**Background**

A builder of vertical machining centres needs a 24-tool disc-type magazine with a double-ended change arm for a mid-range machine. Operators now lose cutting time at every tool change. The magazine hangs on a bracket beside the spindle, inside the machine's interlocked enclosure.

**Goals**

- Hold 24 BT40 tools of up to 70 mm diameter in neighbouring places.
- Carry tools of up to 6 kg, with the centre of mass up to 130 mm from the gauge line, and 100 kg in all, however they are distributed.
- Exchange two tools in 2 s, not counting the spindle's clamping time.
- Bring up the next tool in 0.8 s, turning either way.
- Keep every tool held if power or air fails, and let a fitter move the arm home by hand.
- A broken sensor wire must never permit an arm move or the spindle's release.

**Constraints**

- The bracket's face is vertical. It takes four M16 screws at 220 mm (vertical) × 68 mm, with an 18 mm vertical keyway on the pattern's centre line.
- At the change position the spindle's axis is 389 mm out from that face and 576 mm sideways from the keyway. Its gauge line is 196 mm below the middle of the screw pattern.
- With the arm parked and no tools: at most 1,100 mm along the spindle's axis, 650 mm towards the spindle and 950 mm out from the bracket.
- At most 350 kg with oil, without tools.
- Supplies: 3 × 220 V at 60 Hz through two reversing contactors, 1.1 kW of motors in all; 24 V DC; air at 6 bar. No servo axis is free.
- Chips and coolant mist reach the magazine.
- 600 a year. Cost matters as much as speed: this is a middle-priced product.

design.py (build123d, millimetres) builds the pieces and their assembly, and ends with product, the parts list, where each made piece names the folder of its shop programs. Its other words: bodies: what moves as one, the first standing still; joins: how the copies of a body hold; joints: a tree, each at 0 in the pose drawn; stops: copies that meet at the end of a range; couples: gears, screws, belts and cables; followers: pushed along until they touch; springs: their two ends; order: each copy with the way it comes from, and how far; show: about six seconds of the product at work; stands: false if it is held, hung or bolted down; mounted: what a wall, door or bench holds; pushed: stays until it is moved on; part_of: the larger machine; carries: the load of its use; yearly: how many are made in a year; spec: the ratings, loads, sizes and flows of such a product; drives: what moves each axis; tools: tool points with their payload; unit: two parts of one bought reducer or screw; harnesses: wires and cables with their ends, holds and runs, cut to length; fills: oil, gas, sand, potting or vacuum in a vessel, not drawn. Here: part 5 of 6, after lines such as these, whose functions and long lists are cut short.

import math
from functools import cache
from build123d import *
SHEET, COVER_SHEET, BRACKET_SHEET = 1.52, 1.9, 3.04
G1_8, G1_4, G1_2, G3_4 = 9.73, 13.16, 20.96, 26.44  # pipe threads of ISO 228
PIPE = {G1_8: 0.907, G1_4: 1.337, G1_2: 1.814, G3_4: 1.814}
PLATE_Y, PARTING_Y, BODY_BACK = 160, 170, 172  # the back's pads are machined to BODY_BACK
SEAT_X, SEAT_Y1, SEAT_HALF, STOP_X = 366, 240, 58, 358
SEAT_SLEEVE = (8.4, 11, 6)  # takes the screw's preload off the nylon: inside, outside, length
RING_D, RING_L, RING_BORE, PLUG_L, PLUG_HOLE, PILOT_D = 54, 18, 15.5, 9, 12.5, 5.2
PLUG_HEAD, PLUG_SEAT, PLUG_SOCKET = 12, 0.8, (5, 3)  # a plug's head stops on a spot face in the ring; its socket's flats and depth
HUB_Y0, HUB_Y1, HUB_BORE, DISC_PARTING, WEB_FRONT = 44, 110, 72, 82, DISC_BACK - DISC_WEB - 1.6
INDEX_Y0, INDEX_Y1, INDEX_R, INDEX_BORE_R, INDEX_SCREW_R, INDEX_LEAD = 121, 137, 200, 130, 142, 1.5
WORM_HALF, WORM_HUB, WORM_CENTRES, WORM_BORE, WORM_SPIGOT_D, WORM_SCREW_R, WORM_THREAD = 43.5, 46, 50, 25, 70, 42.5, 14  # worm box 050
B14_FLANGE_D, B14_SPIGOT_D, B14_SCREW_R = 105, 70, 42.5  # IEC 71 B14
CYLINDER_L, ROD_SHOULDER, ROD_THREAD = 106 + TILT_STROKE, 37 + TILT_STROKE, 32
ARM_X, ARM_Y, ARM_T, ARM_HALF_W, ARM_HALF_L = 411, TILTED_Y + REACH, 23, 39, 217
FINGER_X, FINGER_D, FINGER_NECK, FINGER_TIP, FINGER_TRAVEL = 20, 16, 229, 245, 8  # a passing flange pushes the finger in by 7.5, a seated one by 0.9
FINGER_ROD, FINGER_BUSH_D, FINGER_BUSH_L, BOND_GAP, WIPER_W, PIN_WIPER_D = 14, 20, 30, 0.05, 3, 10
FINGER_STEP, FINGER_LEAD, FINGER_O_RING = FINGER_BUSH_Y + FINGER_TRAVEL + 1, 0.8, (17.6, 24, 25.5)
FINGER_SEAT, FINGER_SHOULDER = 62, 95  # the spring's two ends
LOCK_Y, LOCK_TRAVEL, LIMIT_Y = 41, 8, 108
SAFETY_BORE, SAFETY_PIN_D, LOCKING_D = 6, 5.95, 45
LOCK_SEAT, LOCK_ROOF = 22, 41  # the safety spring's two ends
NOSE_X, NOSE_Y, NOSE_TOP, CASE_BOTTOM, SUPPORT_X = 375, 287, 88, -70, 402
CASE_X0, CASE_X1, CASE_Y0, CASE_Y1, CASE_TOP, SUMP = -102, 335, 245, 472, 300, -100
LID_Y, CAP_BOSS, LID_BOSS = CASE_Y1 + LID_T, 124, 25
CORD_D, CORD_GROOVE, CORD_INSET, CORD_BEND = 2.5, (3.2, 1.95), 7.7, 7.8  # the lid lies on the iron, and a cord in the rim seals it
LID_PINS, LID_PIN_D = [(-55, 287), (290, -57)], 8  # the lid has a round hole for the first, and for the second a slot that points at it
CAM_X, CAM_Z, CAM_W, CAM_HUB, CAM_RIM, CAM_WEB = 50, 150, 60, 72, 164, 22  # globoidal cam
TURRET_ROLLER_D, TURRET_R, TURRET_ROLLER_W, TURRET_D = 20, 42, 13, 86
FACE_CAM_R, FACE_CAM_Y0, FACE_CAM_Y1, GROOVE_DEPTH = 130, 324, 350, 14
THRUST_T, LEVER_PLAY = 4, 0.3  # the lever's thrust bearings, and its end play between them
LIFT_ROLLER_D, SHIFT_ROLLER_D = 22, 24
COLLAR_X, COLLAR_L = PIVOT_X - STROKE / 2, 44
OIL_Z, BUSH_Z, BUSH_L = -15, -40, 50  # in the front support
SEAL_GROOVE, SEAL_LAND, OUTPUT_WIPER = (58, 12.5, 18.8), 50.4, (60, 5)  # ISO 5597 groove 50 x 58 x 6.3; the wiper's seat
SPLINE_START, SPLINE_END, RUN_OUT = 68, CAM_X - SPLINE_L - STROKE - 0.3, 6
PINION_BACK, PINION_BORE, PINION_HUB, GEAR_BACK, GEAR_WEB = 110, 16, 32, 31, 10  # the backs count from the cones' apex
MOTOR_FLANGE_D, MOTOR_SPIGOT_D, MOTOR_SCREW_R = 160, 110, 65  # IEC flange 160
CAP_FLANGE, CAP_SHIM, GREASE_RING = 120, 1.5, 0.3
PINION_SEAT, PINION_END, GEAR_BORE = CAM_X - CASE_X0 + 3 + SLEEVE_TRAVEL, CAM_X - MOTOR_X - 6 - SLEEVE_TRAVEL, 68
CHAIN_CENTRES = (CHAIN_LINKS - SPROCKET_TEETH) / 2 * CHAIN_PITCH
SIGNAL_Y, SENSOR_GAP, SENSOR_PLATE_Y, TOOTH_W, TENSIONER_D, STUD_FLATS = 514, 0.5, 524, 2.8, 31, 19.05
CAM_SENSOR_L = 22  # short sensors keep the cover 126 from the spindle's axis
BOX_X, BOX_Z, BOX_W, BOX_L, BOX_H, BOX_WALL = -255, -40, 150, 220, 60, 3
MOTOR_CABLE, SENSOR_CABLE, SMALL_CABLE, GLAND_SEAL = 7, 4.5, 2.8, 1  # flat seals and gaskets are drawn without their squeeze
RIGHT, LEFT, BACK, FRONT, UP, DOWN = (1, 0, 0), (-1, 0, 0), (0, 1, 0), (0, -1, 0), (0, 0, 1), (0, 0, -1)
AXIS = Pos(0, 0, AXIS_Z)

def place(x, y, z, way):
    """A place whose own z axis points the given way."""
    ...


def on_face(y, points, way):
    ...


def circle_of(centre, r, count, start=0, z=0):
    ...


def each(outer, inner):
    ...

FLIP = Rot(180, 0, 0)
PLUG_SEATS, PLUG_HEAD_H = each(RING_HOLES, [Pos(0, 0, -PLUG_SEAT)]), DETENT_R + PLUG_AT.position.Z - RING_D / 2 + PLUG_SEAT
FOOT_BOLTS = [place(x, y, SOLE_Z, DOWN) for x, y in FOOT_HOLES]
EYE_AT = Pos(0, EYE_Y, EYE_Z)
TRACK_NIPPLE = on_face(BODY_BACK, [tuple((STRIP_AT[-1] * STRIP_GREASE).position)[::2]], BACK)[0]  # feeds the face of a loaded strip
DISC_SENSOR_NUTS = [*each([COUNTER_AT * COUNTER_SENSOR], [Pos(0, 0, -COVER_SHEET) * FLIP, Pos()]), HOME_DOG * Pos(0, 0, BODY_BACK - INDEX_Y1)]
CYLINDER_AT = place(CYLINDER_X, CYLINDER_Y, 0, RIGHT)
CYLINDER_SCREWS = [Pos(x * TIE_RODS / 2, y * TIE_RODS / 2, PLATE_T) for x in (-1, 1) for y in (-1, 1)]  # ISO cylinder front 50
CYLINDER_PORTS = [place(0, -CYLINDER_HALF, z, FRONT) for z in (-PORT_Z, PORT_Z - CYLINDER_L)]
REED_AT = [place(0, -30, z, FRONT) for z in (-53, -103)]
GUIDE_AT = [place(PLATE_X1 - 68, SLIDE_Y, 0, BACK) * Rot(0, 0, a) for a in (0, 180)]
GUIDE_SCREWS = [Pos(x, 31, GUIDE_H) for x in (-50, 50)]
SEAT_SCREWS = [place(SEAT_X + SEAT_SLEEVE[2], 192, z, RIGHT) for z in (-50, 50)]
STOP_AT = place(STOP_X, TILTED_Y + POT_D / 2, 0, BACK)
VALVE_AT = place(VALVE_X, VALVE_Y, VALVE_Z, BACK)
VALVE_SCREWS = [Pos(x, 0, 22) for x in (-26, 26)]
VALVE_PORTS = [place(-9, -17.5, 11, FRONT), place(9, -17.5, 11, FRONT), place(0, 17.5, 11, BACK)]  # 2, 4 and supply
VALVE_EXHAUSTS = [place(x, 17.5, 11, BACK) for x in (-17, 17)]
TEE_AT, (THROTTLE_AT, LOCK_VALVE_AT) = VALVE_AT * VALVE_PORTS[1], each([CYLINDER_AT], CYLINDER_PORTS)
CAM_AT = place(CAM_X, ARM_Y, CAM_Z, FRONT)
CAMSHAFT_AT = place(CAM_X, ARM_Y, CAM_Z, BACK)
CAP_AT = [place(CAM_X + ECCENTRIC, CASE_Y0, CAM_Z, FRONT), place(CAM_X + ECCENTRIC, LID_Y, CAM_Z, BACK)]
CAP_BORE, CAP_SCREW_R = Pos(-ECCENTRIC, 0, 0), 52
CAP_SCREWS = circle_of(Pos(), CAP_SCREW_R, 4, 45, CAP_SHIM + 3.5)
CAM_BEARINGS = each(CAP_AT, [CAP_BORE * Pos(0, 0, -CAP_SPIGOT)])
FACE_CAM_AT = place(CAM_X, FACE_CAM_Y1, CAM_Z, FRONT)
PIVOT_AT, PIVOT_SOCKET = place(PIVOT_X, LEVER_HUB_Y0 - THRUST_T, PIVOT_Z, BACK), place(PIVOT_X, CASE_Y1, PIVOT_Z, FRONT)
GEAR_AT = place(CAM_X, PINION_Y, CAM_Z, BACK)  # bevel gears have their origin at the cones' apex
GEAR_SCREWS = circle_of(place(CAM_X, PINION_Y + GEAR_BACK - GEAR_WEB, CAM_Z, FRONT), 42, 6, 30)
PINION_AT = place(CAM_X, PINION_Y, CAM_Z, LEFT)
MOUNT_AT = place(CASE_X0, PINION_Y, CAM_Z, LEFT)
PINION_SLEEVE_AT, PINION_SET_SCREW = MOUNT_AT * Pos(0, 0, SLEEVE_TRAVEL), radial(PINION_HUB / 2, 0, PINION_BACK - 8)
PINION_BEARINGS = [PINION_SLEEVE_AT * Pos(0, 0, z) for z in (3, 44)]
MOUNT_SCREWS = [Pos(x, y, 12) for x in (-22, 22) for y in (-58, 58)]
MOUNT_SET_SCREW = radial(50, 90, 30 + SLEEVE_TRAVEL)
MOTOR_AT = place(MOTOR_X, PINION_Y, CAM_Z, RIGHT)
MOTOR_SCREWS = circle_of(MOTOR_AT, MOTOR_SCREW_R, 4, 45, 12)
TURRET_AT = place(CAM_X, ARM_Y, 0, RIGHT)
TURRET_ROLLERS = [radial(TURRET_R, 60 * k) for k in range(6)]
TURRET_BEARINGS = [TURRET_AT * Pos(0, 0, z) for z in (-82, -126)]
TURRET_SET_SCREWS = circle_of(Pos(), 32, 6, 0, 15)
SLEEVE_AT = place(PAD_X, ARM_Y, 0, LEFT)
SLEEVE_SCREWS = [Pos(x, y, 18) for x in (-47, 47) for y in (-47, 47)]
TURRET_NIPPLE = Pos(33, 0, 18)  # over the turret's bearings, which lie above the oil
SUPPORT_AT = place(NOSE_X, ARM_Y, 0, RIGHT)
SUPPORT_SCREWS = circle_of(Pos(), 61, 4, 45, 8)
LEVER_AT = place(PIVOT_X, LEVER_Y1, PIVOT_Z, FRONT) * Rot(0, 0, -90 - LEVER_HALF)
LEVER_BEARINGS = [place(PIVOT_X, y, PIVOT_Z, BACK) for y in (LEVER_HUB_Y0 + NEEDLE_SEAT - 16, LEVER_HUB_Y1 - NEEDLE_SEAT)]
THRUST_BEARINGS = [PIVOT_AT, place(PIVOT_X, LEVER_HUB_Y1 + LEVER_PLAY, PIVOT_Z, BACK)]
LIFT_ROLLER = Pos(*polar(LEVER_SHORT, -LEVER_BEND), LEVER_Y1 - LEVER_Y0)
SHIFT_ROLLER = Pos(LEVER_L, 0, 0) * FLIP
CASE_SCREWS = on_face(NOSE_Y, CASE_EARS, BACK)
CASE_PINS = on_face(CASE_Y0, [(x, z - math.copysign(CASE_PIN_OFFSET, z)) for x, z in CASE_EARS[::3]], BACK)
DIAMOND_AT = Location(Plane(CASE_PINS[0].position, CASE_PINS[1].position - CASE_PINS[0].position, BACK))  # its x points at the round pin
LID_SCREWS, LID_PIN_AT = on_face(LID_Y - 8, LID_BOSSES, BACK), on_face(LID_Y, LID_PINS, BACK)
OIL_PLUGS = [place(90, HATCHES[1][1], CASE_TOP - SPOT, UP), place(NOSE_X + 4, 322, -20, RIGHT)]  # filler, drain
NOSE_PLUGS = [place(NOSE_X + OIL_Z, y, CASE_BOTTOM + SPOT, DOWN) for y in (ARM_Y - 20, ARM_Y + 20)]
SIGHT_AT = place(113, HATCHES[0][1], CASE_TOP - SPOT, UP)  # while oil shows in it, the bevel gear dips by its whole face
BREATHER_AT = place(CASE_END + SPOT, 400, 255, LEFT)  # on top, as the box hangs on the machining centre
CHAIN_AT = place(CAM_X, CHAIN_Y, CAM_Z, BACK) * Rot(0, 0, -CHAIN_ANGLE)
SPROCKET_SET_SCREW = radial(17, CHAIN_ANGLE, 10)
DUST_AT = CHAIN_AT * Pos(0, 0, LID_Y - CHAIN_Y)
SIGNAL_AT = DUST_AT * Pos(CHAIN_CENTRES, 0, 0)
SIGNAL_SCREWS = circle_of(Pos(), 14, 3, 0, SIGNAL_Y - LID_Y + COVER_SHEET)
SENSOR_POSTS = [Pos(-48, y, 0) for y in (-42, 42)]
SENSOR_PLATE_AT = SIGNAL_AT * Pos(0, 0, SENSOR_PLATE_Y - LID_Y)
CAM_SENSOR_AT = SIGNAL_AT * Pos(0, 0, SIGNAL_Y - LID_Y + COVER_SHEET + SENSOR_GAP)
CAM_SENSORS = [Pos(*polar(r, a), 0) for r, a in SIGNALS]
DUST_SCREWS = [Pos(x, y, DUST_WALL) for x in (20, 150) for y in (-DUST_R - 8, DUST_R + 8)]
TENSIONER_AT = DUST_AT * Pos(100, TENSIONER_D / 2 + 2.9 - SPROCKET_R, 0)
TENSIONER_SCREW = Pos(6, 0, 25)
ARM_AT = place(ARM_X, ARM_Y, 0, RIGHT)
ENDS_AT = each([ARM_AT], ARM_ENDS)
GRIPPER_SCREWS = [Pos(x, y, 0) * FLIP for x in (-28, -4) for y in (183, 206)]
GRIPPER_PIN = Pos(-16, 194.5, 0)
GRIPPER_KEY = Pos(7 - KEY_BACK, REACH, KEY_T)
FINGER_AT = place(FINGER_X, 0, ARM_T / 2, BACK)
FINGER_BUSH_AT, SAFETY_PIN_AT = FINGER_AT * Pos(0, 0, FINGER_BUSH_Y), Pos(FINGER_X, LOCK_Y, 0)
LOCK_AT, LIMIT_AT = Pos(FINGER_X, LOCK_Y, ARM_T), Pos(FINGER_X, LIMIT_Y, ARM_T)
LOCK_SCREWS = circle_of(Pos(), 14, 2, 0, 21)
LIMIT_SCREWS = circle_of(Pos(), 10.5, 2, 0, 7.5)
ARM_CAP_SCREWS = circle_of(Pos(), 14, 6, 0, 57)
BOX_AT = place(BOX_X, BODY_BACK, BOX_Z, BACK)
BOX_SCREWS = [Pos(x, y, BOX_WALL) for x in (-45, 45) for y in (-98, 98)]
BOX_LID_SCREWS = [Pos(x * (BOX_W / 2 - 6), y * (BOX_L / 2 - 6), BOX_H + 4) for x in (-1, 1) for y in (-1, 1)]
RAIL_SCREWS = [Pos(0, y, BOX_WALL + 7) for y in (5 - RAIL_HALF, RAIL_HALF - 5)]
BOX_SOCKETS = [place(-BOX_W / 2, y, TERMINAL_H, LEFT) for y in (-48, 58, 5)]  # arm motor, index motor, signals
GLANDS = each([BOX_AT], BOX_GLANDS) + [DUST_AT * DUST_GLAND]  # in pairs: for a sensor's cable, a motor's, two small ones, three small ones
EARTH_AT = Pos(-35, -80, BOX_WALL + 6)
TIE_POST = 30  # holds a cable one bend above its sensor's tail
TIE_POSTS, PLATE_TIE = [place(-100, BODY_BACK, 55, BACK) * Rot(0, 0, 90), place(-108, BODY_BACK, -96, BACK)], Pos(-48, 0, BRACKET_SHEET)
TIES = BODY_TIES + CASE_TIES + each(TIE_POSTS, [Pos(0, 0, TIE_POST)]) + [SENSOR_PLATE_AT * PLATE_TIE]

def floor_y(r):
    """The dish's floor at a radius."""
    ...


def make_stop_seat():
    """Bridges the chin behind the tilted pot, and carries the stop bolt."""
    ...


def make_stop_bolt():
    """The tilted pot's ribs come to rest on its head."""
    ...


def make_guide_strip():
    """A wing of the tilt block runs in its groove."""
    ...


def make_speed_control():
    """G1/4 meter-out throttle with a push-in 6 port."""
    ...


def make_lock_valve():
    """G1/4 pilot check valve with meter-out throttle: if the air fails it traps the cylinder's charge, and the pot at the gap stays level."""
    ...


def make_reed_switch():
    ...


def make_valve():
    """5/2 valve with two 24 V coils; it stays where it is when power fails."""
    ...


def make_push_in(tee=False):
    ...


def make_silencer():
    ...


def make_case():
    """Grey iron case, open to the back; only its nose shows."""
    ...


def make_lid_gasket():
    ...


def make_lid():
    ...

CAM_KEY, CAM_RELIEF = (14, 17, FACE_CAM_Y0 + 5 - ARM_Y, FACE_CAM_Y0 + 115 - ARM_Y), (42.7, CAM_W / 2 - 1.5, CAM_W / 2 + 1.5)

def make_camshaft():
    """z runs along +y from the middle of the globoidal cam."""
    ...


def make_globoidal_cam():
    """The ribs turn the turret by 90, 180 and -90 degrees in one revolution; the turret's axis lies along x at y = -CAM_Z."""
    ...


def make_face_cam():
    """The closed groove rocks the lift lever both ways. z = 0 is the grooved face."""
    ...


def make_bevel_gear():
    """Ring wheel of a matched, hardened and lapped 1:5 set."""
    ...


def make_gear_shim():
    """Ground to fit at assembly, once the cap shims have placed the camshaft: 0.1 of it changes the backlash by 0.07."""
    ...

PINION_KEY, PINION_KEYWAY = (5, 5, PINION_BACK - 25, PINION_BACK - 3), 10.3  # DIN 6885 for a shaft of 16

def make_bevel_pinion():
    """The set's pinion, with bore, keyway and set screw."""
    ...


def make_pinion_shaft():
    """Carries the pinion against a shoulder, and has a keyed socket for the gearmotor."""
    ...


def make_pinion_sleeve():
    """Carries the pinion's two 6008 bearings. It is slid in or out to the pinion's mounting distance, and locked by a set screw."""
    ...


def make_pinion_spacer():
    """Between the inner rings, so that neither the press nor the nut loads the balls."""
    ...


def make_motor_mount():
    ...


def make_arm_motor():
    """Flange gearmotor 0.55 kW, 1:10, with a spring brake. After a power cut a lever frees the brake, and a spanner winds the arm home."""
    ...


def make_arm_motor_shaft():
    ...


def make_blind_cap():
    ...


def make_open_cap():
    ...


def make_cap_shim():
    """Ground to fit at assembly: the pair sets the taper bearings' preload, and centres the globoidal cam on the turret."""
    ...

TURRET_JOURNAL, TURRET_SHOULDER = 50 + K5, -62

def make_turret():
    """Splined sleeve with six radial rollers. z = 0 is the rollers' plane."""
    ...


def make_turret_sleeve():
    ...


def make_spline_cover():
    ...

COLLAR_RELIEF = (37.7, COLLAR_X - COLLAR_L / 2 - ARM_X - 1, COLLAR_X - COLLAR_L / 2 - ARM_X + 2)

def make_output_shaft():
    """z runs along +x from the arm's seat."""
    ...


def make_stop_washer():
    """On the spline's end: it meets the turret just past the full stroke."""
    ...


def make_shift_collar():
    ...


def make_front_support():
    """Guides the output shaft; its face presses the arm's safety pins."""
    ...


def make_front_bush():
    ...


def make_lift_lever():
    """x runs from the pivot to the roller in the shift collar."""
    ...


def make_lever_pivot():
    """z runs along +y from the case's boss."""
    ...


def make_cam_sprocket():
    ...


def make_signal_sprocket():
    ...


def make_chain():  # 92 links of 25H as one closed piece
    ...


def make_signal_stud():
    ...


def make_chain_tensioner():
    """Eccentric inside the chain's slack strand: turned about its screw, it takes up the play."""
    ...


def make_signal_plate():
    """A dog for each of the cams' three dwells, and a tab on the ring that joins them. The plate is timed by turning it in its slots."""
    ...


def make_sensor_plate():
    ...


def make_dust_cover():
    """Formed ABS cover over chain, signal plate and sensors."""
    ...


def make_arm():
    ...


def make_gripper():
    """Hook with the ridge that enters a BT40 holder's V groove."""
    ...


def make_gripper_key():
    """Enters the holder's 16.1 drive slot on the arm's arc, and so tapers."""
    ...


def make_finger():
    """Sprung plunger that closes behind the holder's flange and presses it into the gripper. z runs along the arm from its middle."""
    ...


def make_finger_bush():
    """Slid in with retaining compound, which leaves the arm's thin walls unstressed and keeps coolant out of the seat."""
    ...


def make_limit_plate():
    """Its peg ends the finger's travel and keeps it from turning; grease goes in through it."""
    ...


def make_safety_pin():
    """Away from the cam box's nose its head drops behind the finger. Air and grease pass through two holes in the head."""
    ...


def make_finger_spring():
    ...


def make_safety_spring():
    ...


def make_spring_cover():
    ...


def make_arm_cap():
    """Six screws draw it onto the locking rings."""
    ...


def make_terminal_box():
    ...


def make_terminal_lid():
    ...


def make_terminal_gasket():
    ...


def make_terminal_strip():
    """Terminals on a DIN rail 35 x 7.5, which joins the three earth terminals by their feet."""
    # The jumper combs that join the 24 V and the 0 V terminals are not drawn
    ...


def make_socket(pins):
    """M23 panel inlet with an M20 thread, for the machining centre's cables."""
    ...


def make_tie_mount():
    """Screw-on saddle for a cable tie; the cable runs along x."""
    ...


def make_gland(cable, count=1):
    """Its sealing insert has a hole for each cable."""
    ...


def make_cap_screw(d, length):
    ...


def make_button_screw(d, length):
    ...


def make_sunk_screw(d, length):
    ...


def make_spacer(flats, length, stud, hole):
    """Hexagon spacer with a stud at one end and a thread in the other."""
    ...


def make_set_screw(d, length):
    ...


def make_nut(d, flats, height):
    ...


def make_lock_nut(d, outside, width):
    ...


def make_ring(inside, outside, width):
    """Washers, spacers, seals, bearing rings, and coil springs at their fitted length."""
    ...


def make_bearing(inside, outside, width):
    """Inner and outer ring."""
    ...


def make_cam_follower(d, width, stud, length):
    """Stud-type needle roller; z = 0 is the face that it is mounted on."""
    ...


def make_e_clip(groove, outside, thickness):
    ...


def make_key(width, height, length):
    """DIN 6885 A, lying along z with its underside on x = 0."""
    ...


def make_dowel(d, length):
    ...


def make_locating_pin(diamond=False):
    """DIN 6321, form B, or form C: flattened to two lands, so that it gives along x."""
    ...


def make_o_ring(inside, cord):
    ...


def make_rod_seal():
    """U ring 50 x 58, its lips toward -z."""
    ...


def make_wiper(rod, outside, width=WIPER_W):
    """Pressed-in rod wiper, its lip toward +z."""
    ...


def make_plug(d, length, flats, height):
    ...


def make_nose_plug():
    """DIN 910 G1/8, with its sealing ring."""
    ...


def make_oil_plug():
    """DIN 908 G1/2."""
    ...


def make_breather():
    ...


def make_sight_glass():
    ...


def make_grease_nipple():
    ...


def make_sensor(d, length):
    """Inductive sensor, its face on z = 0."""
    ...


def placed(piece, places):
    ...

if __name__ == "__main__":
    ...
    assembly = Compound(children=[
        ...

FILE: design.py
        *placed(make_guide_strip(), GUIDE_AT),  # Guide strip
        *placed(make_ring(6.4, 12, 1.6), each(GUIDE_AT, GUIDE_SCREWS)),  # Guide washer
        *placed(make_cap_screw(6, 25), each(GUIDE_AT, each(GUIDE_SCREWS, [Pos(0, 0, 1.6)]))),  # Guide screw
        AXIS * make_stop_seat(),  # Stop seat-1
        *placed(make_ring(*SEAT_SLEEVE), each(SEAT_SCREWS, [FLIP])),  # Seat sleeve
        *placed(make_cap_screw(8, 20), SEAT_SCREWS),  # Seat screw
        AXIS * STOP_AT * make_stop_bolt(),  # Stop bolt-1
        AXIS * STOP_AT * Pos(0, 0, 23) * make_nut(12, 18, 6),  # Stop nut-1
        AXIS * THROTTLE_AT * make_speed_control(),  # Speed control-1
        AXIS * LOCK_VALVE_AT * make_lock_valve(),  # Lock valve-1
        *placed(make_reed_switch(), each([CYLINDER_AT], REED_AT)),  # Reed switch
        AXIS * VALVE_AT * make_valve(),  # Valve-1
        *placed(make_cap_screw(4, 30), each([VALVE_AT], VALVE_SCREWS)),  # Valve screw
        *placed(make_push_in(), each([VALVE_AT], VALVE_PORTS[::2])),  # Push-in fitting
        AXIS * TEE_AT * make_push_in(tee=True),  # Push-in tee-1
        *placed(make_silencer(), each([VALVE_AT], VALVE_EXHAUSTS)),  # Silencer
        # Cam box
        AXIS * make_case(),  # Case-1
        *placed(make_cap_screw(12, 60), CASE_SCREWS),  # Case screw
        AXIS * CASE_PINS[1] * make_locating_pin(),  # Case pin-1
        AXIS * DIAMOND_AT * make_locating_pin(diamond=True),  # Case diamond pin-1
        AXIS * place(0, CASE_Y1 - CORD_GROOVE[1] / 2, 0, FRONT) * make_lid_gasket(),  # Lid gasket-1
        AXIS * make_lid(),  # Lid-1
        *placed(make_cap_screw(8, 20), LID_SCREWS),  # Lid screw
        *placed(make_dowel(LID_PIN_D, 30), on_face(LID_Y - 30, LID_PINS, BACK)),  # Lid pin
        *placed(make_oil_plug(), OIL_PLUGS),  # Oil plug
        *placed(make_nose_plug(), NOSE_PLUGS),  # Nose plug
        AXIS * SIGHT_AT * make_sight_glass(),  # Sight glass-1
        AXIS * BREATHER_AT * make_breather(),  # Breather-1
        AXIS * CAMSHAFT_AT * make_camshaft(),  # Camshaft-1
        AXIS * place(CAM_X + 17, FACE_CAM_Y0 + 60, CAM_Z, BACK) * make_key(14, 9, 110),  # Cam key-1
        AXIS * FACE_CAM_AT * make_face_cam(),  # Face cam-1
        AXIS * CAM_AT * make_globoidal_cam(),  # Globoidal cam-1
        AXIS * CAMSHAFT_AT * Pos(0, 0, CAM_W / 2) * make_lock_nut(45, 65, 10),  # Cam nut-1
        AXIS * GEAR_AT * make_gear_shim(),  # Gear shim-1
        AXIS * GEAR_AT * make_bevel_gear(),  # Bevel gear-1
        *placed(make_cap_screw(8, 20), GEAR_SCREWS),  # Bevel gear screw
        *placed(make_bearing(35, 62, 18)[0], CAM_BEARINGS),  # Cam bearing cone
        *placed(make_bearing(35, 62, 18)[1], CAM_BEARINGS),  # Cam bearing cup
        *placed(make_ring(35.1, 60, GREASE_RING), each(CAM_BEARINGS, [FLIP])),  # Cam grease ring
        *placed(make_cap_shim(), CAP_AT),  # Cap shim
        AXIS * CAP_AT[0] * make_blind_cap(),  # Blind cap-1
        AXIS * CAP_AT[1] * make_open_cap(),  # Open cap-1
        *placed(make_o_ring(79.4, 3.1), each(CAP_AT, [Pos(0, 0, -8)])),  # Cap O-ring
        *placed(make_cap_screw(6, 16), each(CAP_AT, CAP_SCREWS)),  # Cap screw
        AXIS * CAP_AT[1] * CAP_BORE * Pos(0, 0, 3) * make_ring(19.8, 35.1, 7),  # Camshaft seal-1
        AXIS * PINION_AT * make_bevel_pinion(),  # Bevel pinion-1
        AXIS * PINION_AT * make_pinion_shaft(),  # Pinion shaft-1
        AXIS * PINION_AT * Pos(PINION_KEY[1], 0, sum(PINION_KEY[2:]) / 2) * make_key(5, 5, 22),  # Pinion key-1
        AXIS * PINION_AT * PINION_SET_SCREW * make_set_screw(5, 6),  # Pinion set screw-1
        *placed(make_bearing(40, 68, 15)[0], PINION_BEARINGS),  # Pinion bearing inner
        *placed(make_bearing(40, 68, 15)[1], PINION_BEARINGS),  # Pinion bearing outer
        AXIS * PINION_BEARINGS[1] * FLIP * make_pinion_spacer(),  # Pinion spacer-1
        AXIS * PINION_SLEEVE_AT * make_pinion_sleeve(),  # Pinion sleeve-1
        AXIS * PINION_SLEEVE_AT * Pos(0, 0, 59) * make_lock_nut(40, 58, 9),  # Pinion nut-1
        AXIS * MOUNT_AT * make_motor_mount(),  # Motor mount-1
        AXIS * MOUNT_AT * Pos(0, 0, -5.15) * make_o_ring(55, 2),  # Mount O-ring-1
        *placed(make_plug(8, 25, 13, 5.3), each([MOUNT_AT], MOUNT_SCREWS)),  # Mount screw
        AXIS * MOUNT_AT * MOUNT_SET_SCREW * make_set_screw(8, 12),  # Sleeve set screw-1
        AXIS * MOTOR_AT * make_arm_motor(),  # Arm motor-1
        AXIS * MOTOR_AT * make_arm_motor_shaft(),  # Arm motor shaft-1
        *placed(make_plug(8, 25, 13, 5.3), MOTOR_SCREWS),  # Arm motor screw
        AXIS * TURRET_AT * make_turret(),  # Turret-1
        *placed(make_cam_follower(TURRET_ROLLER_D, TURRET_ROLLER_W, 10, 18), each([TURRET_AT], TURRET_ROLLERS)),  # Turret roller
        *placed(make_set_screw(6, 10), each([TURRET_AT], TURRET_SET_SCREWS)),  # Turret set screw
        *placed(make_bearing(50, 80, 20)[0], TURRET_BEARINGS),  # Turret bearing cone
        *placed(make_bearing(50, 80, 20)[1], TURRET_BEARINGS),  # Turret bearing cup
        AXIS * TURRET_AT * Pos(0, 0, TURRET_SHOULDER) * make_ring(50.1, 78, GREASE_RING),  # Turret grease ring-1
        AXIS * TURRET_BEARINGS[1] * FLIP * make_lock_nut(50, 70, 11),  # Turret nut-1
        AXIS * SLEEVE_AT * make_turret_sleeve(),  # Turret sleeve-1
        AXIS * SLEEVE_AT * Pos(0, 0, -10) * make_o_ring(94.4, 3.1),  # Sleeve O-ring-1
        AXIS * SLEEVE_AT * make_spline_cover(),  # Spline cover-1
        AXIS * SLEEVE_AT * Pos(0, 0, 7) * make_o_ring(79.4, 3.1),  # Spline cover O-ring-1
        *placed(make_cap_screw(8, 35), each([SLEEVE_AT], SLEEVE_SCREWS)),  # Sleeve screw
        AXIS * LEVER_AT * make_lift_lever(),  # Lift lever-1
        AXIS * LEVER_AT * LIFT_ROLLER * make_cam_follower(LIFT_ROLLER_D, 12, 10, 17),  # Lift roller-1
        AXIS * LEVER_AT * SHIFT_ROLLER * make_cam_follower(SHIFT_ROLLER_D, 12, 10, 17),  # Shift roller-1
        *placed(make_ring(35.04, 42, 16), LEVER_BEARINGS),  # Lever needle bearing
        *placed(make_ring(35.04, 52, THRUST_T), THRUST_BEARINGS),  # Lever thrust bearing
        AXIS * PIVOT_AT * make_lever_pivot(),  # Lever pivot-1
        AXIS * ARM_AT * make_output_shaft(),  # Output shaft-1
        AXIS * place(SPLINE_END, ARM_Y, 0, LEFT) * make_stop_washer(),  # Stop washer-1
        AXIS * place(SPLINE_END - 5, ARM_Y, 0, LEFT) * make_cap_screw(8, 20),  # Stop washer screw-1
        AXIS * place(COLLAR_X, ARM_Y, 0, RIGHT) * make_shift_collar(),  # Shift collar-1
        AXIS * place(COLLAR_X - COLLAR_L / 2, ARM_Y, 0, LEFT) * make_lock_nut(40, 58, 9),  # Collar nut-1
        AXIS * SUPPORT_AT * make_front_support(),  # Front support-1
        AXIS * SUPPORT_AT * Pos(0, 0, BUSH_Z) * make_front_bush(),  # Front bush-1
        AXIS * SUPPORT_AT * Pos(0, 0, SEAL_GROOVE[2] - 5.7) * make_rod_seal(),  # Output seal-1
        AXIS * place(SUPPORT_X - OUTPUT_WIPER[1], ARM_Y, 0, RIGHT) * make_wiper(50, *OUTPUT_WIPER),  # Output wiper-1
        AXIS * SUPPORT_AT * Pos(0, 0, -8) * make_o_ring(74.4, 3.1),  # Support O-ring-1
        *placed(make_cap_screw(8, 25), each([SUPPORT_AT], SUPPORT_SCREWS)),  # Support screw
        # Timing signals
        AXIS * CHAIN_AT * make_cam_sprocket(),  # Cam sprocket-1
        AXIS * CHAIN_AT * SPROCKET_SET_SCREW * make_set_screw(6, 8),  # Sprocket set screw-1
        AXIS * SIGNAL_AT * make_signal_stud(),  # Signal stud-1
        AXIS * CHAIN_AT * Pos(CHAIN_CENTRES, 0, 0) * make_signal_sprocket(),  # Signal sprocket-1
        AXIS * CHAIN_AT * Pos(CHAIN_CENTRES, 0, -11) * make_ring(12, 16.04, 22),  # Signal bush-1
        AXIS * SIGNAL_AT * Pos(0, 0, SIGNAL_Y - LID_Y + 0.2) * make_e_clip(9, 18.5, 1.1),  # Signal clip-1
        AXIS * CHAIN_AT * make_chain(),  # Chain-1
        AXIS * TENSIONER_AT * make_chain_tensioner(),  # Chain tensioner-1
        AXIS * TENSIONER_AT * TENSIONER_SCREW * make_ring(6.4, 18, 1.6),  # Tensioner washer-1
        AXIS * TENSIONER_AT * TENSIONER_SCREW * Pos(0, 0, 1.6) * make_cap_screw(6, 35),  # Tensioner screw-1
        AXIS * SIGNAL_AT * Pos(0, 0, SIGNAL_Y - LID_Y) * make_signal_plate(),  # Signal plate-1
        *placed(make_button_screw(4, 8), each([SIGNAL_AT], SIGNAL_SCREWS)),  # Signal plate screw
        *placed(make_spacer(10, SENSOR_PLATE_Y - LID_Y, 6, 5), each([SIGNAL_AT], SENSOR_POSTS)),  # Sensor post
        AXIS * SENSOR_PLATE_AT * make_sensor_plate(),  # Sensor plate-1
        *placed(make_button_screw(5, 10), each([SENSOR_PLATE_AT * Pos(0, 0, BRACKET_SHEET)], SENSOR_POSTS)),  # Sensor plate screw
        *placed(make_sensor(8, CAM_SENSOR_L), each([CAM_SENSOR_AT], CAM_SENSORS)),  # Cam sensor
        *placed(make_nut(8, 13, 4), each([SENSOR_PLATE_AT], each(CAM_SENSORS, [FLIP, Pos(0, 0, BRACKET_SHEET)]))),  # Cam sensor nut
        AXIS * DUST_AT * make_dust_cover(),  # Dust cover-1
        *placed(make_button_screw(5, 10), each([DUST_AT], DUST_SCREWS)),  # Dust cover screw
        # Arm
        AXIS * ARM_AT * make_arm(),  # Arm-1
        *placed(make_gripper(), ENDS_AT),  # Gripper
        *placed(make_sunk_screw(8, 20), each(ENDS_AT, GRIPPER_SCREWS)),  # Gripper screw
        *placed(make_ring(5, 8, 22), each(ENDS_AT, [GRIPPER_PIN])),  # Gripper pin
        *placed(make_gripper_key(), each(ENDS_AT, [GRIPPER_KEY])),  # Gripper key
        *placed(make_sunk_screw(5, 16), each(ENDS_AT, [GRIPPER_KEY * FLIP])),  # Gripper key screw
        *placed(make_finger(), each(ENDS_AT, [FINGER_AT])),  # Finger
        *placed(make_finger_bush(), each(ENDS_AT, [FINGER_BUSH_AT])),  # Finger bush
        *placed(make_o_ring(15.8, 1), each(ENDS_AT, [FINGER_BUSH_AT * Pos(0, 0, sum(FINGER_O_RING[1:]) / 2)])),  # Finger O-ring
        *placed(make_wiper(FINGER_D, FINGER_BUSH_D), each(ENDS_AT, [FINGER_BUSH_AT * Pos(0, 0, FINGER_BUSH_L)])),  # Finger wiper
        *placed(make_finger_spring(), each(ENDS_AT, [FINGER_AT * Pos(0, 0, FINGER_SEAT)])),  # Finger spring
        *placed(make_limit_plate(), each(ENDS_AT, [LIMIT_AT])),  # Limit plate
        *placed(make_cap_screw(4, 16), each(ENDS_AT, each([LIMIT_AT], LIMIT_SCREWS))),  # Limit plate screw
        *placed(make_grease_nipple(), [*each(ENDS_AT, [LIMIT_AT * Pos(0, 0, 12)]), SLEEVE_AT * TURRET_NIPPLE, TRACK_NIPPLE]),  # Grease nipple
        *placed(make_safety_pin(), each(ENDS_AT, [SAFETY_PIN_AT])),  # Safety pin
        *placed(make_wiper(SAFETY_BORE, PIN_WIPER_D), each(ENDS_AT, [SAFETY_PIN_AT * Pos(0, 0, WIPER_W) * FLIP])),  # Safety pin wiper
        *placed(make_safety_spring(), each(ENDS_AT, [Pos(FINGER_X, LOCK_Y, LOCK_SEAT)])),  # Safety spring
        *placed(make_spring_cover(), each(ENDS_AT, [LOCK_AT])),  # Spring cover
        *placed(make_cap_screw(4, 30), each(ENDS_AT, each([LOCK_AT], LOCK_SCREWS))),  # Spring cover screw
        *placed(make_ring(39.96, 45.04, 8), [ARM_AT * Pos(0, 0, z) for z in (5, 13)]),  # Locking ring
        AXIS * ARM_AT * make_arm_cap(),  # Arm cap-1
        *placed(make_cap_screw(5, 30), each([ARM_AT], ARM_CAP_SCREWS)),  # Arm cap screw
        # Terminal box
        AXIS * BOX_AT * make_terminal_box(),  # Terminal box-1
        *placed(make_cap_screw(5, 12), each([BOX_AT], BOX_SCREWS)),  # Terminal box screw
        AXIS * BOX_AT * Pos(0, 0, BOX_WALL + 6) * make_terminal_strip(),  # Terminal strip-1
        *placed(make_button_screw(4, 8), each([BOX_AT], RAIL_SCREWS)),  # Rail screw
        *placed(make_ring(16.2, 20, GLAND_SEAL), GLANDS),  # Gland seal
        *placed(make_gland(SENSOR_CABLE), GLANDS[:2]),  # Sensor gland
        *placed(make_gland(MOTOR_CABLE), GLANDS[2:4]),  # Gland
        *placed(make_gland(SMALL_CABLE, 2), GLANDS[4:6]),  # Twin gland
        *placed(make_gland(SMALL_CABLE, 3), GLANDS[6:]),  # Triple gland
        *placed(make_nut(16, 19, 3), each(GLANDS, [Pos(0, 0, -3) * FLIP])),  # Gland nut
        *placed(make_socket(6), each([BOX_AT], BOX_SOCKETS[:2])),  # Power socket
        AXIS * BOX_AT * BOX_SOCKETS[2] * make_socket(11),  # Signal socket-1
        *placed(make_nut(20, 24, 3), each([BOX_AT], each(BOX_SOCKETS, [Pos(0, 0, -3) * FLIP]))),  # Socket nut
        AXIS * BOX_AT * EARTH_AT * Pos(0, 0, 0.8) * make_button_screw(4, 8),  # Earth screw-1
        *placed(make_spacer(8, TIE_POST, 4, 4), TIE_POSTS),  # Tie post
        *placed(make_tie_mount(), TIES),  # Tie mount
        *placed(make_button_screw(4, 8), each(TIES, [Pos(0, 0, 2)])),  # Tie mount screw
        AXIS * BOX_AT * make_terminal_gasket(),  # Terminal gasket-1
        AXIS * BOX_AT * make_terminal_lid(),  # Terminal lid-1
        *placed(make_cap_screw(4, 12), each([BOX_AT], BOX_LID_SCREWS)),  # Terminal lid screw
    ])


# ---------------------------------------------------------------- product
WHITE, DARK, MOTOR_GREY = "#e6e7ec paint", "#232325 paint", "grey paint"
BLACK, STEEL, ZINC, NITRIDING = "blackened steel", "steel", "zinc steel", "nitriding steel 31CrMoV9"
ARM_MOTOR = "geared brake motor 3 x 220 V 550 W, 1:10, 172 rpm"
INDEX_MOTOR = "brake motor IEC 71 B14, 3 x 220 V 400 W, 1720 rpm"
WORM_BOX = "worm gearbox reducer 050, 1:40"
CYLINDER = "air cylinder ISO 15552, 50 x 55, cushioned"
ENCLOSURE = "die-cast enclosure 220 x 150 x 64"


def tapped(d, pitch, places, depth):
    return [{"male": False, "d": d, "pitch": pitch, "from": list(p.position), "to": list((p * Pos(0, 0, -depth)).position)} for p in places]


def female(d, pitch, z0, z1):
    return [{"male": False, "d": d, "pitch": pitch, "from": [0, 0, z0], "to": [0, 0, z1]}]


def male(d, pitch, z0, z1):
    return [{**female(d, pitch, z0, z1)[0], "male": True}]


def made(folder, material, finish, threads=None, **more):
    return {"folder": folder, "material": material, "finish": finish, **({"threads": threads} if threads else {}), **more}


def standard(name, finish=BLACK):
    return {"bought": name, "finish": finish}


def unit(name, grams, finish=STEEL, threads=None, **more):
    return {"bought": name, "grams": grams, "finish": finish, **({"threads": threads} if threads else {}), **more}


pieces = {
    "Body": made("body", "cast iron GJL-300", DARK, tapped(16, 2, FOOT_BOLTS, 26) + tapped(16, 2, [EYE_AT], 31)
                 + tapped(12, 1, DISC_SENSOR_NUTS[2:], BODY_BACK - floor_y(INDEX_SCREW_R))),
    "Locating key": made("locating_key", "steel C45", BLACK),
    "Key screw": standard("ISO4762 M6x16"),
    "Eye bolt": unit("eye bolt DIN 580 M16", 280, "zinc steel", male(16, 2, 0, -27)),
    "Shroud": made("shroud", "steel DC01", WHITE),
    "Shroud band": made("shroud_band", "steel DC01", WHITE),
    "Band screw": standard("ISO7380 M5x10"),
    "Band nut": standard("ISO4032 M5"),
    "Shroud screw": standard("ISO7380 M5x10"),
    "Shroud end washer": standard("ISO7089 M5"),
    "Shroud end screw": standard("ISO4017 M5x12"),
    "Rim trim": unit("clip-on edge trim 8 x 5.5 for 1.5 sheet, 2.2 m", 100, "black rubber", material="rubber EPDM"),
    "Seam trim": unit("clip-on edge trim with lip 10 x 5.5 for 1.5 sheet, 0.8 m", 38, "black rubber", material="rubber EPDM"),
    "Gap guard": made("gap_guard", "mild steel S235", WHITE),
    "Guard screw": standard("ISO10642 M5x12", ZINC),
    "Hood": made("hood", "steel DC01", WHITE),
    "Hood wall": made("hood_wall", "steel DC01", WHITE),
    "Hood rod": made("hood_rod", "free-cutting steel 11SMnPb30", ZINC, male(8, 1.25, 0, -10)),
    "Hood screw": standard("ISO7380 M6x12"),
    "Hatch": made("hatch", "rubber NBR", "black rubber"),
    "Cam box cover": made("cam_box_cover", "steel DC01", WHITE),
    "Box cover screw": standard("ISO7380 M5x8"),
    "Tilt cover": made("tilt_cover", "steel DC01", WHITE),
    "Tilt cover screw": standard("ISO7380 M5x10"),
    "Disc shaft": made("disc_shaft", "steel C45", BLACK, male(40, 1.5, HUB_Y0 - 11, HUB_Y0)),
    "Shaft screw": standard("ISO4762 M8x20"),
    "Disc bearing inner": standard("BEARING 6208", STEEL),  # all ball bearings are the sealed and greased kind (2RS)
    "Disc bearing outer": standard("BEARING 6208", STEEL),
    "Disc spacer": made("disc_spacer", "mild steel S235", STEEL),
    "Disc washer": unit("lock washer MB8", 12),
    "Disc nut": unit("lock nut KM8 M40x1.5", 85, STEEL, female(40, 1.5, 0, 9)),

    "Disc": made("disc", "aluminium A356", "black paint"),
    "Index ring": made("index_ring", "alloy steel 42CrMo4", BLACK),
    "Index ring screw": standard("ISO4762 M8x25"),
    "Index ring pin": standard("ISO2338 8x24", STEEL),
    "Home dog": standard("ISO4017 M6x10"),
    "Number plate": made("number_plate", "aluminium 5052-H32", WHITE),
    "Number plate screw": standard("ISO7380 M4x10", ZINC),
    "Badge": unit("self-adhesive domed number disc 34", 1, "#26282c plastic", material="PET"),
    "Steady roller": unit("cam follower CF10, 22 x 12", 45, STEEL, male(10, 1.25, -11, -23)),
    "Steady roller nut": standard("ISO4032 M10x1.25"),
    "Wear strip": made("wear_strip", "acetal (POM)", "black plastic"),
    "Wear strip screw": standard("ISO4762 M6x16"),
    "Pot holder": made("pot_holder", "aluminium A380", "black paint"),
    "Holder pin": standard("ISO2338 4x12", STEEL),
    "Holder washer": standard("ISO7089 M8"),
    "Holder screw": standard("ISO4762 M8x30"),
    "Pot": made("pot", "PA6-GF30", "#2a2a2c plastic"),
    "Detent ring": made("detent_ring", "steel C45", BLACK, tapped(10, 1.5, PLUG_SEATS, PLUG_L - PLUG_SEAT)),
    "Detent ball": standard("BALL 8", STEEL),
    "Detent spring": unit("compression spring 1.2 x 8 x 11, 19 N/mm, wire DH, ends ground, shot-peened", 1, STEEL, material="spring steel"),
    "Detent plug": made("detent_plug", "cold-heading steel C10C", BLACK, male(10, 1.5, -PLUG_HEAD_H, -PLUG_L)),
    "Pot shaft": made("pot_shaft", "case-hardening steel 16MnCr5", BLACK),
    "Pot shaft clip": standard("DIN6799 6"),
    "Tail roller": made("tail_roller", "case-hardening steel 16MnCr5", BLACK),
    "Driver bearing inner": standard("BEARING 6206", STEEL),
    "Driver bearing outer": standard("BEARING 6206", STEEL),
    "Driver": made("driver", "steel C45", BLACK),
    "Driver follower": unit("needle roller cam follower 19 x 11, plain stud 8", 28),
    "Follower set screw": standard("ISO4026 M5x8"),
    "Driver key": unit("parallel key DIN 6885 A 8x7x70", 30),
    "Worm box": unit(WORM_BOX, 2300, MOTOR_GREY,
                     tapped(8, 1.25, [p for face in (Pos(), FLIP) for p in circle_of(face, WORM_SCREW_R, 4, 45, WORM_HALF)], WORM_THREAD)),
    "Worm wheel": unit(WORM_BOX, 880),
    "Worm": unit(WORM_BOX, 320),
    "Adapter plate": made("adapter_plate", "mild steel S235", BLACK),
    "Worm box screw": standard("ISO4762 M8x20"),
    "Adapter screw": standard("ISO4762 M8x25"),
    "Index motor": unit(INDEX_MOTOR, 9000, MOTOR_GREY, tapped(6, 1, circle_of(Pos(), B14_SCREW_R, 4, 45), 12)),
    "Index motor shaft": unit(INDEX_MOTOR, 80),
    "Index motor screw": standard("ISO4017 M6x16"),
    "Counter flag": made("counter_flag", "mild steel S235", ZINC),
    "Counter flag pin": unit("spring pin ISO 8752 3x12", 0.5, BLACK),
    "Counter flag washer": unit("wedge lock washer pair DIN 25201 M6", 1, ZINC),
    "Counter flag screw": standard("ISO4762 M6x35"),
    "Counter bracket": made("counter_bracket", "mild steel S235", ZINC),
    "Counter bracket screw": standard("ISO4762 M8x12"),
    "Flag guard": made("flag_guard", "steel DC01", ZINC),
    "Flag guard spacer": unit("steel spacer sleeve for M8, 13 x 35", 21, ZINC),
    "Flag guard screw": standard("ISO7380 M8x50"),
    "Disc sensor": unit("inductive sensor M12 PNP NO 24 V", 30, "chrome", male(12, 1, 0, 45)),
    "Disc sensor nut": standard("ISO4035 M12x1", ZINC),
    "Cylinder plate": made("cylinder_plate", "mild steel S235", BLACK),
    "Cylinder plate screw": standard("ISO4762 M6x16"),
    "Cylinder": unit(CYLINDER, 1100, "aluminium", tapped(8, 1.25, each(CYLINDER_SCREWS, [Pos(0, 0, -12)]), 16)
                     + tapped(G1_4, PIPE[G1_4], CYLINDER_PORTS, 11)),
    "Cylinder rod": unit(CYLINDER, 450, "chrome", male(16, 1.5, ROD_SHOULDER, ROD_SHOULDER + ROD_THREAD)),
    "Cylinder screw": standard("ISO4762 M8x25"),
    "Rod nut": standard("ISO4035 M16x1.5", ZINC),
    "Tilt block": made("tilt_block", "steel C45", BLACK),
    "Guide strip": made("guide_strip", "acetal (POM)", "black plastic"),
    "Guide washer": standard("ISO7089 M6"),
    "Guide screw": standard("ISO4762 M6x25"),
    "Stop seat": made("stop_seat", "PA6 cast", "#242426 plastic", tapped(12, 1.75, [place(STOP_X, SEAT_Y1, 0, BACK)], 36)),
    "Seat sleeve": unit("steel compression limiter for M8, 11 x 6", 2, BLACK),
    "Seat screw": standard("ISO4762 M8x20"),
    "Stop bolt": unit("stop bolt M12 with polyurethane pad 48", 110, "#38383a plastic", male(12, 1.75, 20, 62)),
    "Stop nut": standard("ISO4035 M12"),
    "Speed control": unit("meter-out throttle G1/4, push-in 6", 35, "chrome", male(G1_4, PIPE[G1_4], 0, -8)),
    "Lock valve": unit("pilot check valve with meter-out throttle G1/4, push-in 6, pilot 4", 60, "chrome", male(G1_4, PIPE[G1_4], 0, -8)),
    "Reed switch": unit("clip-on cylinder reed switch 24 V", 10, "black plastic"),
    "Valve": unit("5/2 solenoid valve G1/8, two coils 24 V 3 W", 330, "aluminium", tapped(G1_8, PIPE[G1_8], VALVE_PORTS + VALVE_EXHAUSTS, 9)),
    "Valve screw": standard("ISO4762 M4x30"),
    "Push-in fitting": unit("push-in fitting G1/8, tube 6", 12, "chrome", male(G1_8, PIPE[G1_8], 0, -6)),
    "Push-in tee": unit("push-in tee fitting G1/8, tube 6, branch 4", 16, "chrome", male(G1_8, PIPE[G1_8], 0, -6)),
    "Silencer": unit("sintered silencer G1/8", 8, "brass", male(G1_8, PIPE[G1_8], 0, -6)),
    "Case": made("case", "cast iron", "black paint"),
    "Case screw": standard("ISO4762 M12x60"),
    "Case pin": unit("locating pin DIN 6321 B 8x10", 6),
    "Case diamond pin": unit("flattened locating pin DIN 6321 C 8x10", 4.5),
    "Lid gasket": unit("O-ring cord 2.5, vulcanised to a ring of 1.67 m", 10, "black rubber", material="rubber NBR"),
    "Lid": made("lid", "cast iron", "black paint"),
    "Lid screw": standard("ISO4762 M8x20"),
    "Lid pin": standard("ISO2338 8x30", STEEL),
    "Oil plug": unit("screw plug DIN 908 G1/2 with captive NBR seal", 35, BLACK, male(G1_2, PIPE[G1_2], 0, -10)),
    "Nose plug": unit("hexagon plug DIN 910 G1/8 with captive NBR seal", 12, BLACK, male(G1_8, PIPE[G1_8], 0, -7)),
    "Sight glass": unit("oil sight glass G3/4", 30, "brass", male(G3_4, PIPE[G3_4], 0, -9)),
    "Breather": unit("gearbox breather plug G1/4", 22, "brass", male(G1_4, PIPE[G1_4], 0, -9)),
    "Camshaft": made("camshaft", "alloy steel 42CrMo4", STEEL, male(45, 1.5, CAM_RELIEF[2], CAM_W / 2 + 14)),
    "Cam key": unit("parallel key DIN 6885 A 14x9x110", 105),
    "Face cam": made("face_cam", NITRIDING, STEEL),
    "Globoidal cam": made("globoidal_cam", NITRIDING, STEEL),
    "Cam nut": unit("self-locking lock nut KMK9 M45x1.5", 120, STEEL, female(45, 1.5, 0, 10)),
    "Gear shim": made("gear_shim", "steel DC01", STEEL),
    "Bevel gear": unit("bevel gear module 2.5, 75 teeth, bore 68, of a hardened and lapped 1:5 set", 2090),
    "Bevel gear screw": standard("ISO4762 M8x20"),
    "Cam bearing cone": unit("taper roller bearing 32007", 110),
    "Cam bearing cup": unit("taper roller bearing 32007", 110),
    "Cam grease ring": unit("steel sealing ring 32007 AV", 5, ZINC),  # these bearings lie above the oil, and are packed with grease for life
    "Cap shim": made("cap_shim", "steel DC01", STEEL),
    "Blind cap": made("blind_cap", "steel C45", BLACK),
    "Open cap": made("open_cap", "steel C45", BLACK),
    "Cap O-ring": standard("ORING 79.4x3.1", "black rubber"),
    "Cap screw": standard("ISO4762 M6x16"),
    "Camshaft seal": unit("shaft lip seal 20x35x7", 8, "black rubber", material="rubber NBR"),
    "Bevel pinion": unit("bevel pinion module 2.5, 15 teeth, bore 16 with keyway, of a hardened and lapped 1:5 set", 185, STEEL,
                         tapped(5, 0.8, [PINION_SET_SCREW], PINION_HUB / 2 - PINION_KEYWAY)),
    "Pinion shaft": made("pinion_shaft", "alloy steel 42CrMo4", STEEL, male(40, 1.5, PINION_END - 16, PINION_END)),
    "Pinion key": unit("parallel key DIN 6885 A 5x5x22", 4),
    "Pinion set screw": standard("ISO4026 M5x6"),
    "Pinion bearing inner": standard("BEARING 6008", STEEL),
    "Pinion bearing outer": standard("BEARING 6008", STEEL),
    "Pinion spacer": made("pinion_spacer", "mild steel S235", STEEL),
    "Pinion sleeve": made("pinion_sleeve", "steel C45", STEEL),
    "Pinion nut": unit("self-locking lock nut KMK8 M40x1.5", 85, STEEL, female(40, 1.5, 0, 9)),
    "Motor mount": made("motor_mount", "cast iron", "black paint"),
    "Mount O-ring": standard("ORING 55x2", "black rubber"),
    "Mount screw": standard("ISO4017 M8x25"),
    "Sleeve set screw": standard("ISO4026 M8x12"),
    "Arm motor": unit(ARM_MOTOR, 14200, MOTOR_GREY, tapped(8, 1.25, circle_of(Pos(), MOTOR_SCREW_R, 4, 45), 14)),
    "Arm motor shaft": unit(ARM_MOTOR, 260),
    "Arm motor screw": standard("ISO4017 M8x25"),
    "Turret": made("turret", NITRIDING, STEEL, male(50, 1.5, -138, -127)),
    "Turret roller": unit("needle cam follower 20 x 13, plain stud 10", 42),
    "Turret set screw": standard("ISO4026 M6x10"),
    "Turret bearing cone": unit("taper roller bearing 32010", 190),
    "Turret bearing cup": unit("taper roller bearing 32010", 180),
    "Turret grease ring": unit("steel sealing ring 32010 AV", 7, ZINC),
    "Turret nut": unit("self-locking lock nut KMK10 M50x1.5", 140, STEEL, female(50, 1.5, 0, 11)),
    "Turret sleeve": made("turret_sleeve", "cast iron", "black paint"),
    "Sleeve O-ring": standard("ORING 94.4x3.1", "black rubber"),
    "Spline cover": made("spline_cover", "aluminium 6061-T6", "aluminium"),
    "Spline cover O-ring": standard("ORING 79.4x3.1", "black rubber"),
    "Sleeve screw": standard("ISO4762 M8x35"),
    "Lift lever": made("lift_lever", "ductile iron", "#7a3b2e paint"),
    "Lift roller": unit("cam follower 22 x 12, stud M10", 42, STEEL, male(10, 1.25, 0, -17)),
    "Shift roller": unit("cam follower 24 x 12, stud M10", 50, STEEL, male(10, 1.25, 0, -17)),
    "Lever needle bearing": unit("needle bearing HK3516", 36),
    "Lever thrust bearing": unit("needle thrust bearing AXK3552 with two washers", 28),
    "Lever pivot": made("lever_pivot", "case-hardening steel 16MnCr5", STEEL),
    "Output shaft": made("output_shaft", "alloy steel 42CrMo4", "chrome", male(40, 1.5, SPLINE_START + RUN_OUT - ARM_X, COLLAR_RELIEF[1])),
    "Stop washer": made("stop_washer", "steel C45", STEEL),
    "Stop washer screw": standard("ISO4762 M8x20"),
    "Shift collar": made("shift_collar", NITRIDING, STEEL),
    "Collar nut": unit("self-locking lock nut KMK8 M40x1.5", 85, STEEL, female(40, 1.5, 0, 9)),
    "Front support": made("front_support", "cast iron", "black paint"),
    "Front bush": made("front_bush", "bronze CuSn12", "bronze"),
    "Output seal": unit("rod seal for stroke and swing, U ring 50x58x5.7", 4, "black rubber", material="rubber NBR"),
    "Output wiper": unit("rod wiper 50x60x5", 6, "black rubber", material="rubber NBR"),
    "Support O-ring": standard("ORING 74.4x3.1", "black rubber"),
    "Support screw": standard("ISO4762 M8x25"),
    "Cam sprocket": made("cam_sprocket", "steel C45", BLACK),
    "Sprocket set screw": standard("ISO4026 M6x8"),
    "Signal stud": made("signal_stud", "steel C45", STEEL, male(10, 1.5, 0, -14)),
    "Signal sprocket": made("signal_sprocket", "steel C45", BLACK),
    "Signal bush": unit("sintered bronze bush 12x16x22", 14, "bronze"),
    "Signal clip": standard("DIN6799 9"),
    "Chain": unit("roller chain 25H, 92 links", 95, BLACK),
    "Chain tensioner": made("chain_tensioner", "acetal (POM)", "white plastic"),
    "Tensioner washer": unit("large washer ISO 7093 M6", 3, ZINC),
    "Tensioner screw": standard("ISO4762 M6x35"),
    "Signal plate": made("signal_plate", "steel DC01", ZINC),
    "Signal plate screw": standard("ISO7380 M4x8"),
    "Sensor post": unit("hexagon spacer 40, M6 stud and M5 hole", 29, ZINC, male(6, 1, 0, -8) + female(5, 0.8, 40, 28)),
    "Sensor plate": made("sensor_plate", "mild steel S235", ZINC),
    "Sensor plate screw": standard("ISO7380 M5x10"),
    "Cam sensor": unit("inductive sensor M8 x 22 PNP NO 24 V", 10, "chrome", male(8, 1, 0, CAM_SENSOR_L - 5)),
    "Cam sensor nut": standard("ISO4035 M8x1", ZINC),
    "Dust cover": made("dust_cover", "ABS", "black plastic"),
    "Dust cover screw": standard("ISO7380 M5x10"),
    "Arm": made("arm", "aluminium 7075-T6", "#1c1c1e paint"),
    "Gripper": made("gripper", "steel C45", BLACK),
    "Gripper screw": standard("ISO10642 M8x20"),
    "Gripper pin": unit("spring pin ISO 8752 8x22", 5, BLACK),
    "Gripper key": made("gripper_key", "steel C45", BLACK),
    "Gripper key screw": standard("ISO10642 M5x16"),
    "Finger": made("finger", "steel C45", BLACK),
    "Finger bush": made("finger_bush", "bronze CuAl10", "bronze"),
    "Finger O-ring": standard("ORING 15.8x1", "black rubber"),
    "Finger wiper": unit("rod wiper 16x20x3", 0.5, "black rubber", material="rubber NBR"),
    "Finger spring": made("finger_spring", "spring steel", STEEL),
    "Limit plate": made("limit_plate", "steel C45", BLACK),
    "Limit plate screw": standard("ISO4762 M4x16"),
    "Grease nipple": unit("grease nipple DIN 71412 M6", 3, BLACK, male(6, 1, 0, -5)),
    "Safety pin": made("safety_pin", "steel C45", BLACK),
    "Safety pin wiper": unit("rod wiper 6x10x3", 0.2, "black rubber", material="rubber NBR"),
    "Safety spring": made("safety_spring", "spring steel", STEEL),
    "Spring cover": made("spring_cover", "mild steel S235", BLACK),
    "Spring cover screw": standard("ISO4762 M4x30"),
    "Locking ring": unit("taper locking ring 40x45x8", 19),
    "Arm cap": made("arm_cap", "alloy steel 42CrMo4", BLACK),
    "Arm cap screw": standard("ISO4762 M5x30"),
    "Terminal box": unit(ENCLOSURE, 620, MOTOR_GREY, tapped(4, 0.7, each(BOX_LID_SCREWS, [Pos(0, 0, -4)]), 14)
                         + tapped(4, 0.7, each(RAIL_SCREWS, [Pos(0, 0, -1)]) + [EARTH_AT], 8)),
    "Terminal box screw": standard("ISO4762 M5x12"),
    "Terminal strip": unit("36 terminals 2.5 mm2 on DIN rail, three of them earth terminals, with jumper combs for 24 V and 0 V", 350, "grey plastic"),
    "Rail screw": standard("ISO7380 M4x8"),
    "Gland seal": unit("sealing washer for cable gland M16", 0.2, "black rubber", material="rubber NBR"),
    "Sensor gland": unit("cable gland M16, 2 to 6", 9, "black plastic", male(16, 1.5, 0, -8)),
    "Gland": unit("cable gland M16, 5 to 10", 9, "black plastic", male(16, 1.5, 0, -8)),
    "Twin gland": unit("cable gland M16 with multi-hole insert 2 x 3", 9, "black plastic", male(16, 1.5, 0, -8)),
    "Triple gland": unit("cable gland M16 with multi-hole insert 3 x 3", 9, "black plastic", male(16, 1.5, 0, -8)),
    "Gland nut": unit("gland lock nut M16x1.5", 3, "chrome", female(16, 1.5, 0, 3)),
    "Power socket": unit("M23 mains power inlet, 6 pins, codable, 3 x 220 V 10 A", 55, "chrome", male(20, 1.5, 0, -10)),
    "Signal socket": unit("M23 signal and DC supply inlet, 11 pins, 24 V", 55, "chrome", male(20, 1.5, 0, -10)),
    "Socket nut": unit("gland lock nut M20x1.5", 5, "chrome", female(20, 1.5, 0, 3)),
    "Earth screw": standard("ISO7380 M4x8", ZINC),
    "Tie post": unit("hexagon spacer 30, M4 stud and M4 hole", 11, ZINC, male(4, 0.7, 0, -6) + female(4, 0.7, TIE_POST, TIE_POST - 12)),
    "Tie mount": unit("screw-on cable tie mount 22 x 16", 2, "black plastic"),
    "Tie mount screw": standard("ISO7380 M4x8"),
    "Terminal gasket": made("terminal_gasket", "rubber NBR", "black rubber"),
    "Terminal lid": unit("lid of die-cast enclosure 220 x 150", 265, MOTOR_GREY),
    "Terminal lid screw": standard("ISO4762 M4x12"),
}


def copies(name, count, first=1):
    return [f"{name}-{k}" for k in range(first, first + count)]


def one(*names):
    return [f"{name}-1" for name in names]


def point(at):
    """A place, or (x, y, z) from the disc's axis, in the product's frame."""
    return [round(v, 3) for v in (AXIS * (at if isinstance(at, Location) else Pos(*at))).position]


def way(at):
    return [round(v, 6) for v in (at.z_axis.direction if isinstance(at, Location) else at)]


def put(names, at, travel):
    return {"put": [names] if isinstance(names, str) else names, "from": way(at), "travel": travel}


def put_each(name, places, travel, first=1):
    return [put(f"{name}-{k}", at, travel) for k, at in enumerate(places, first)]
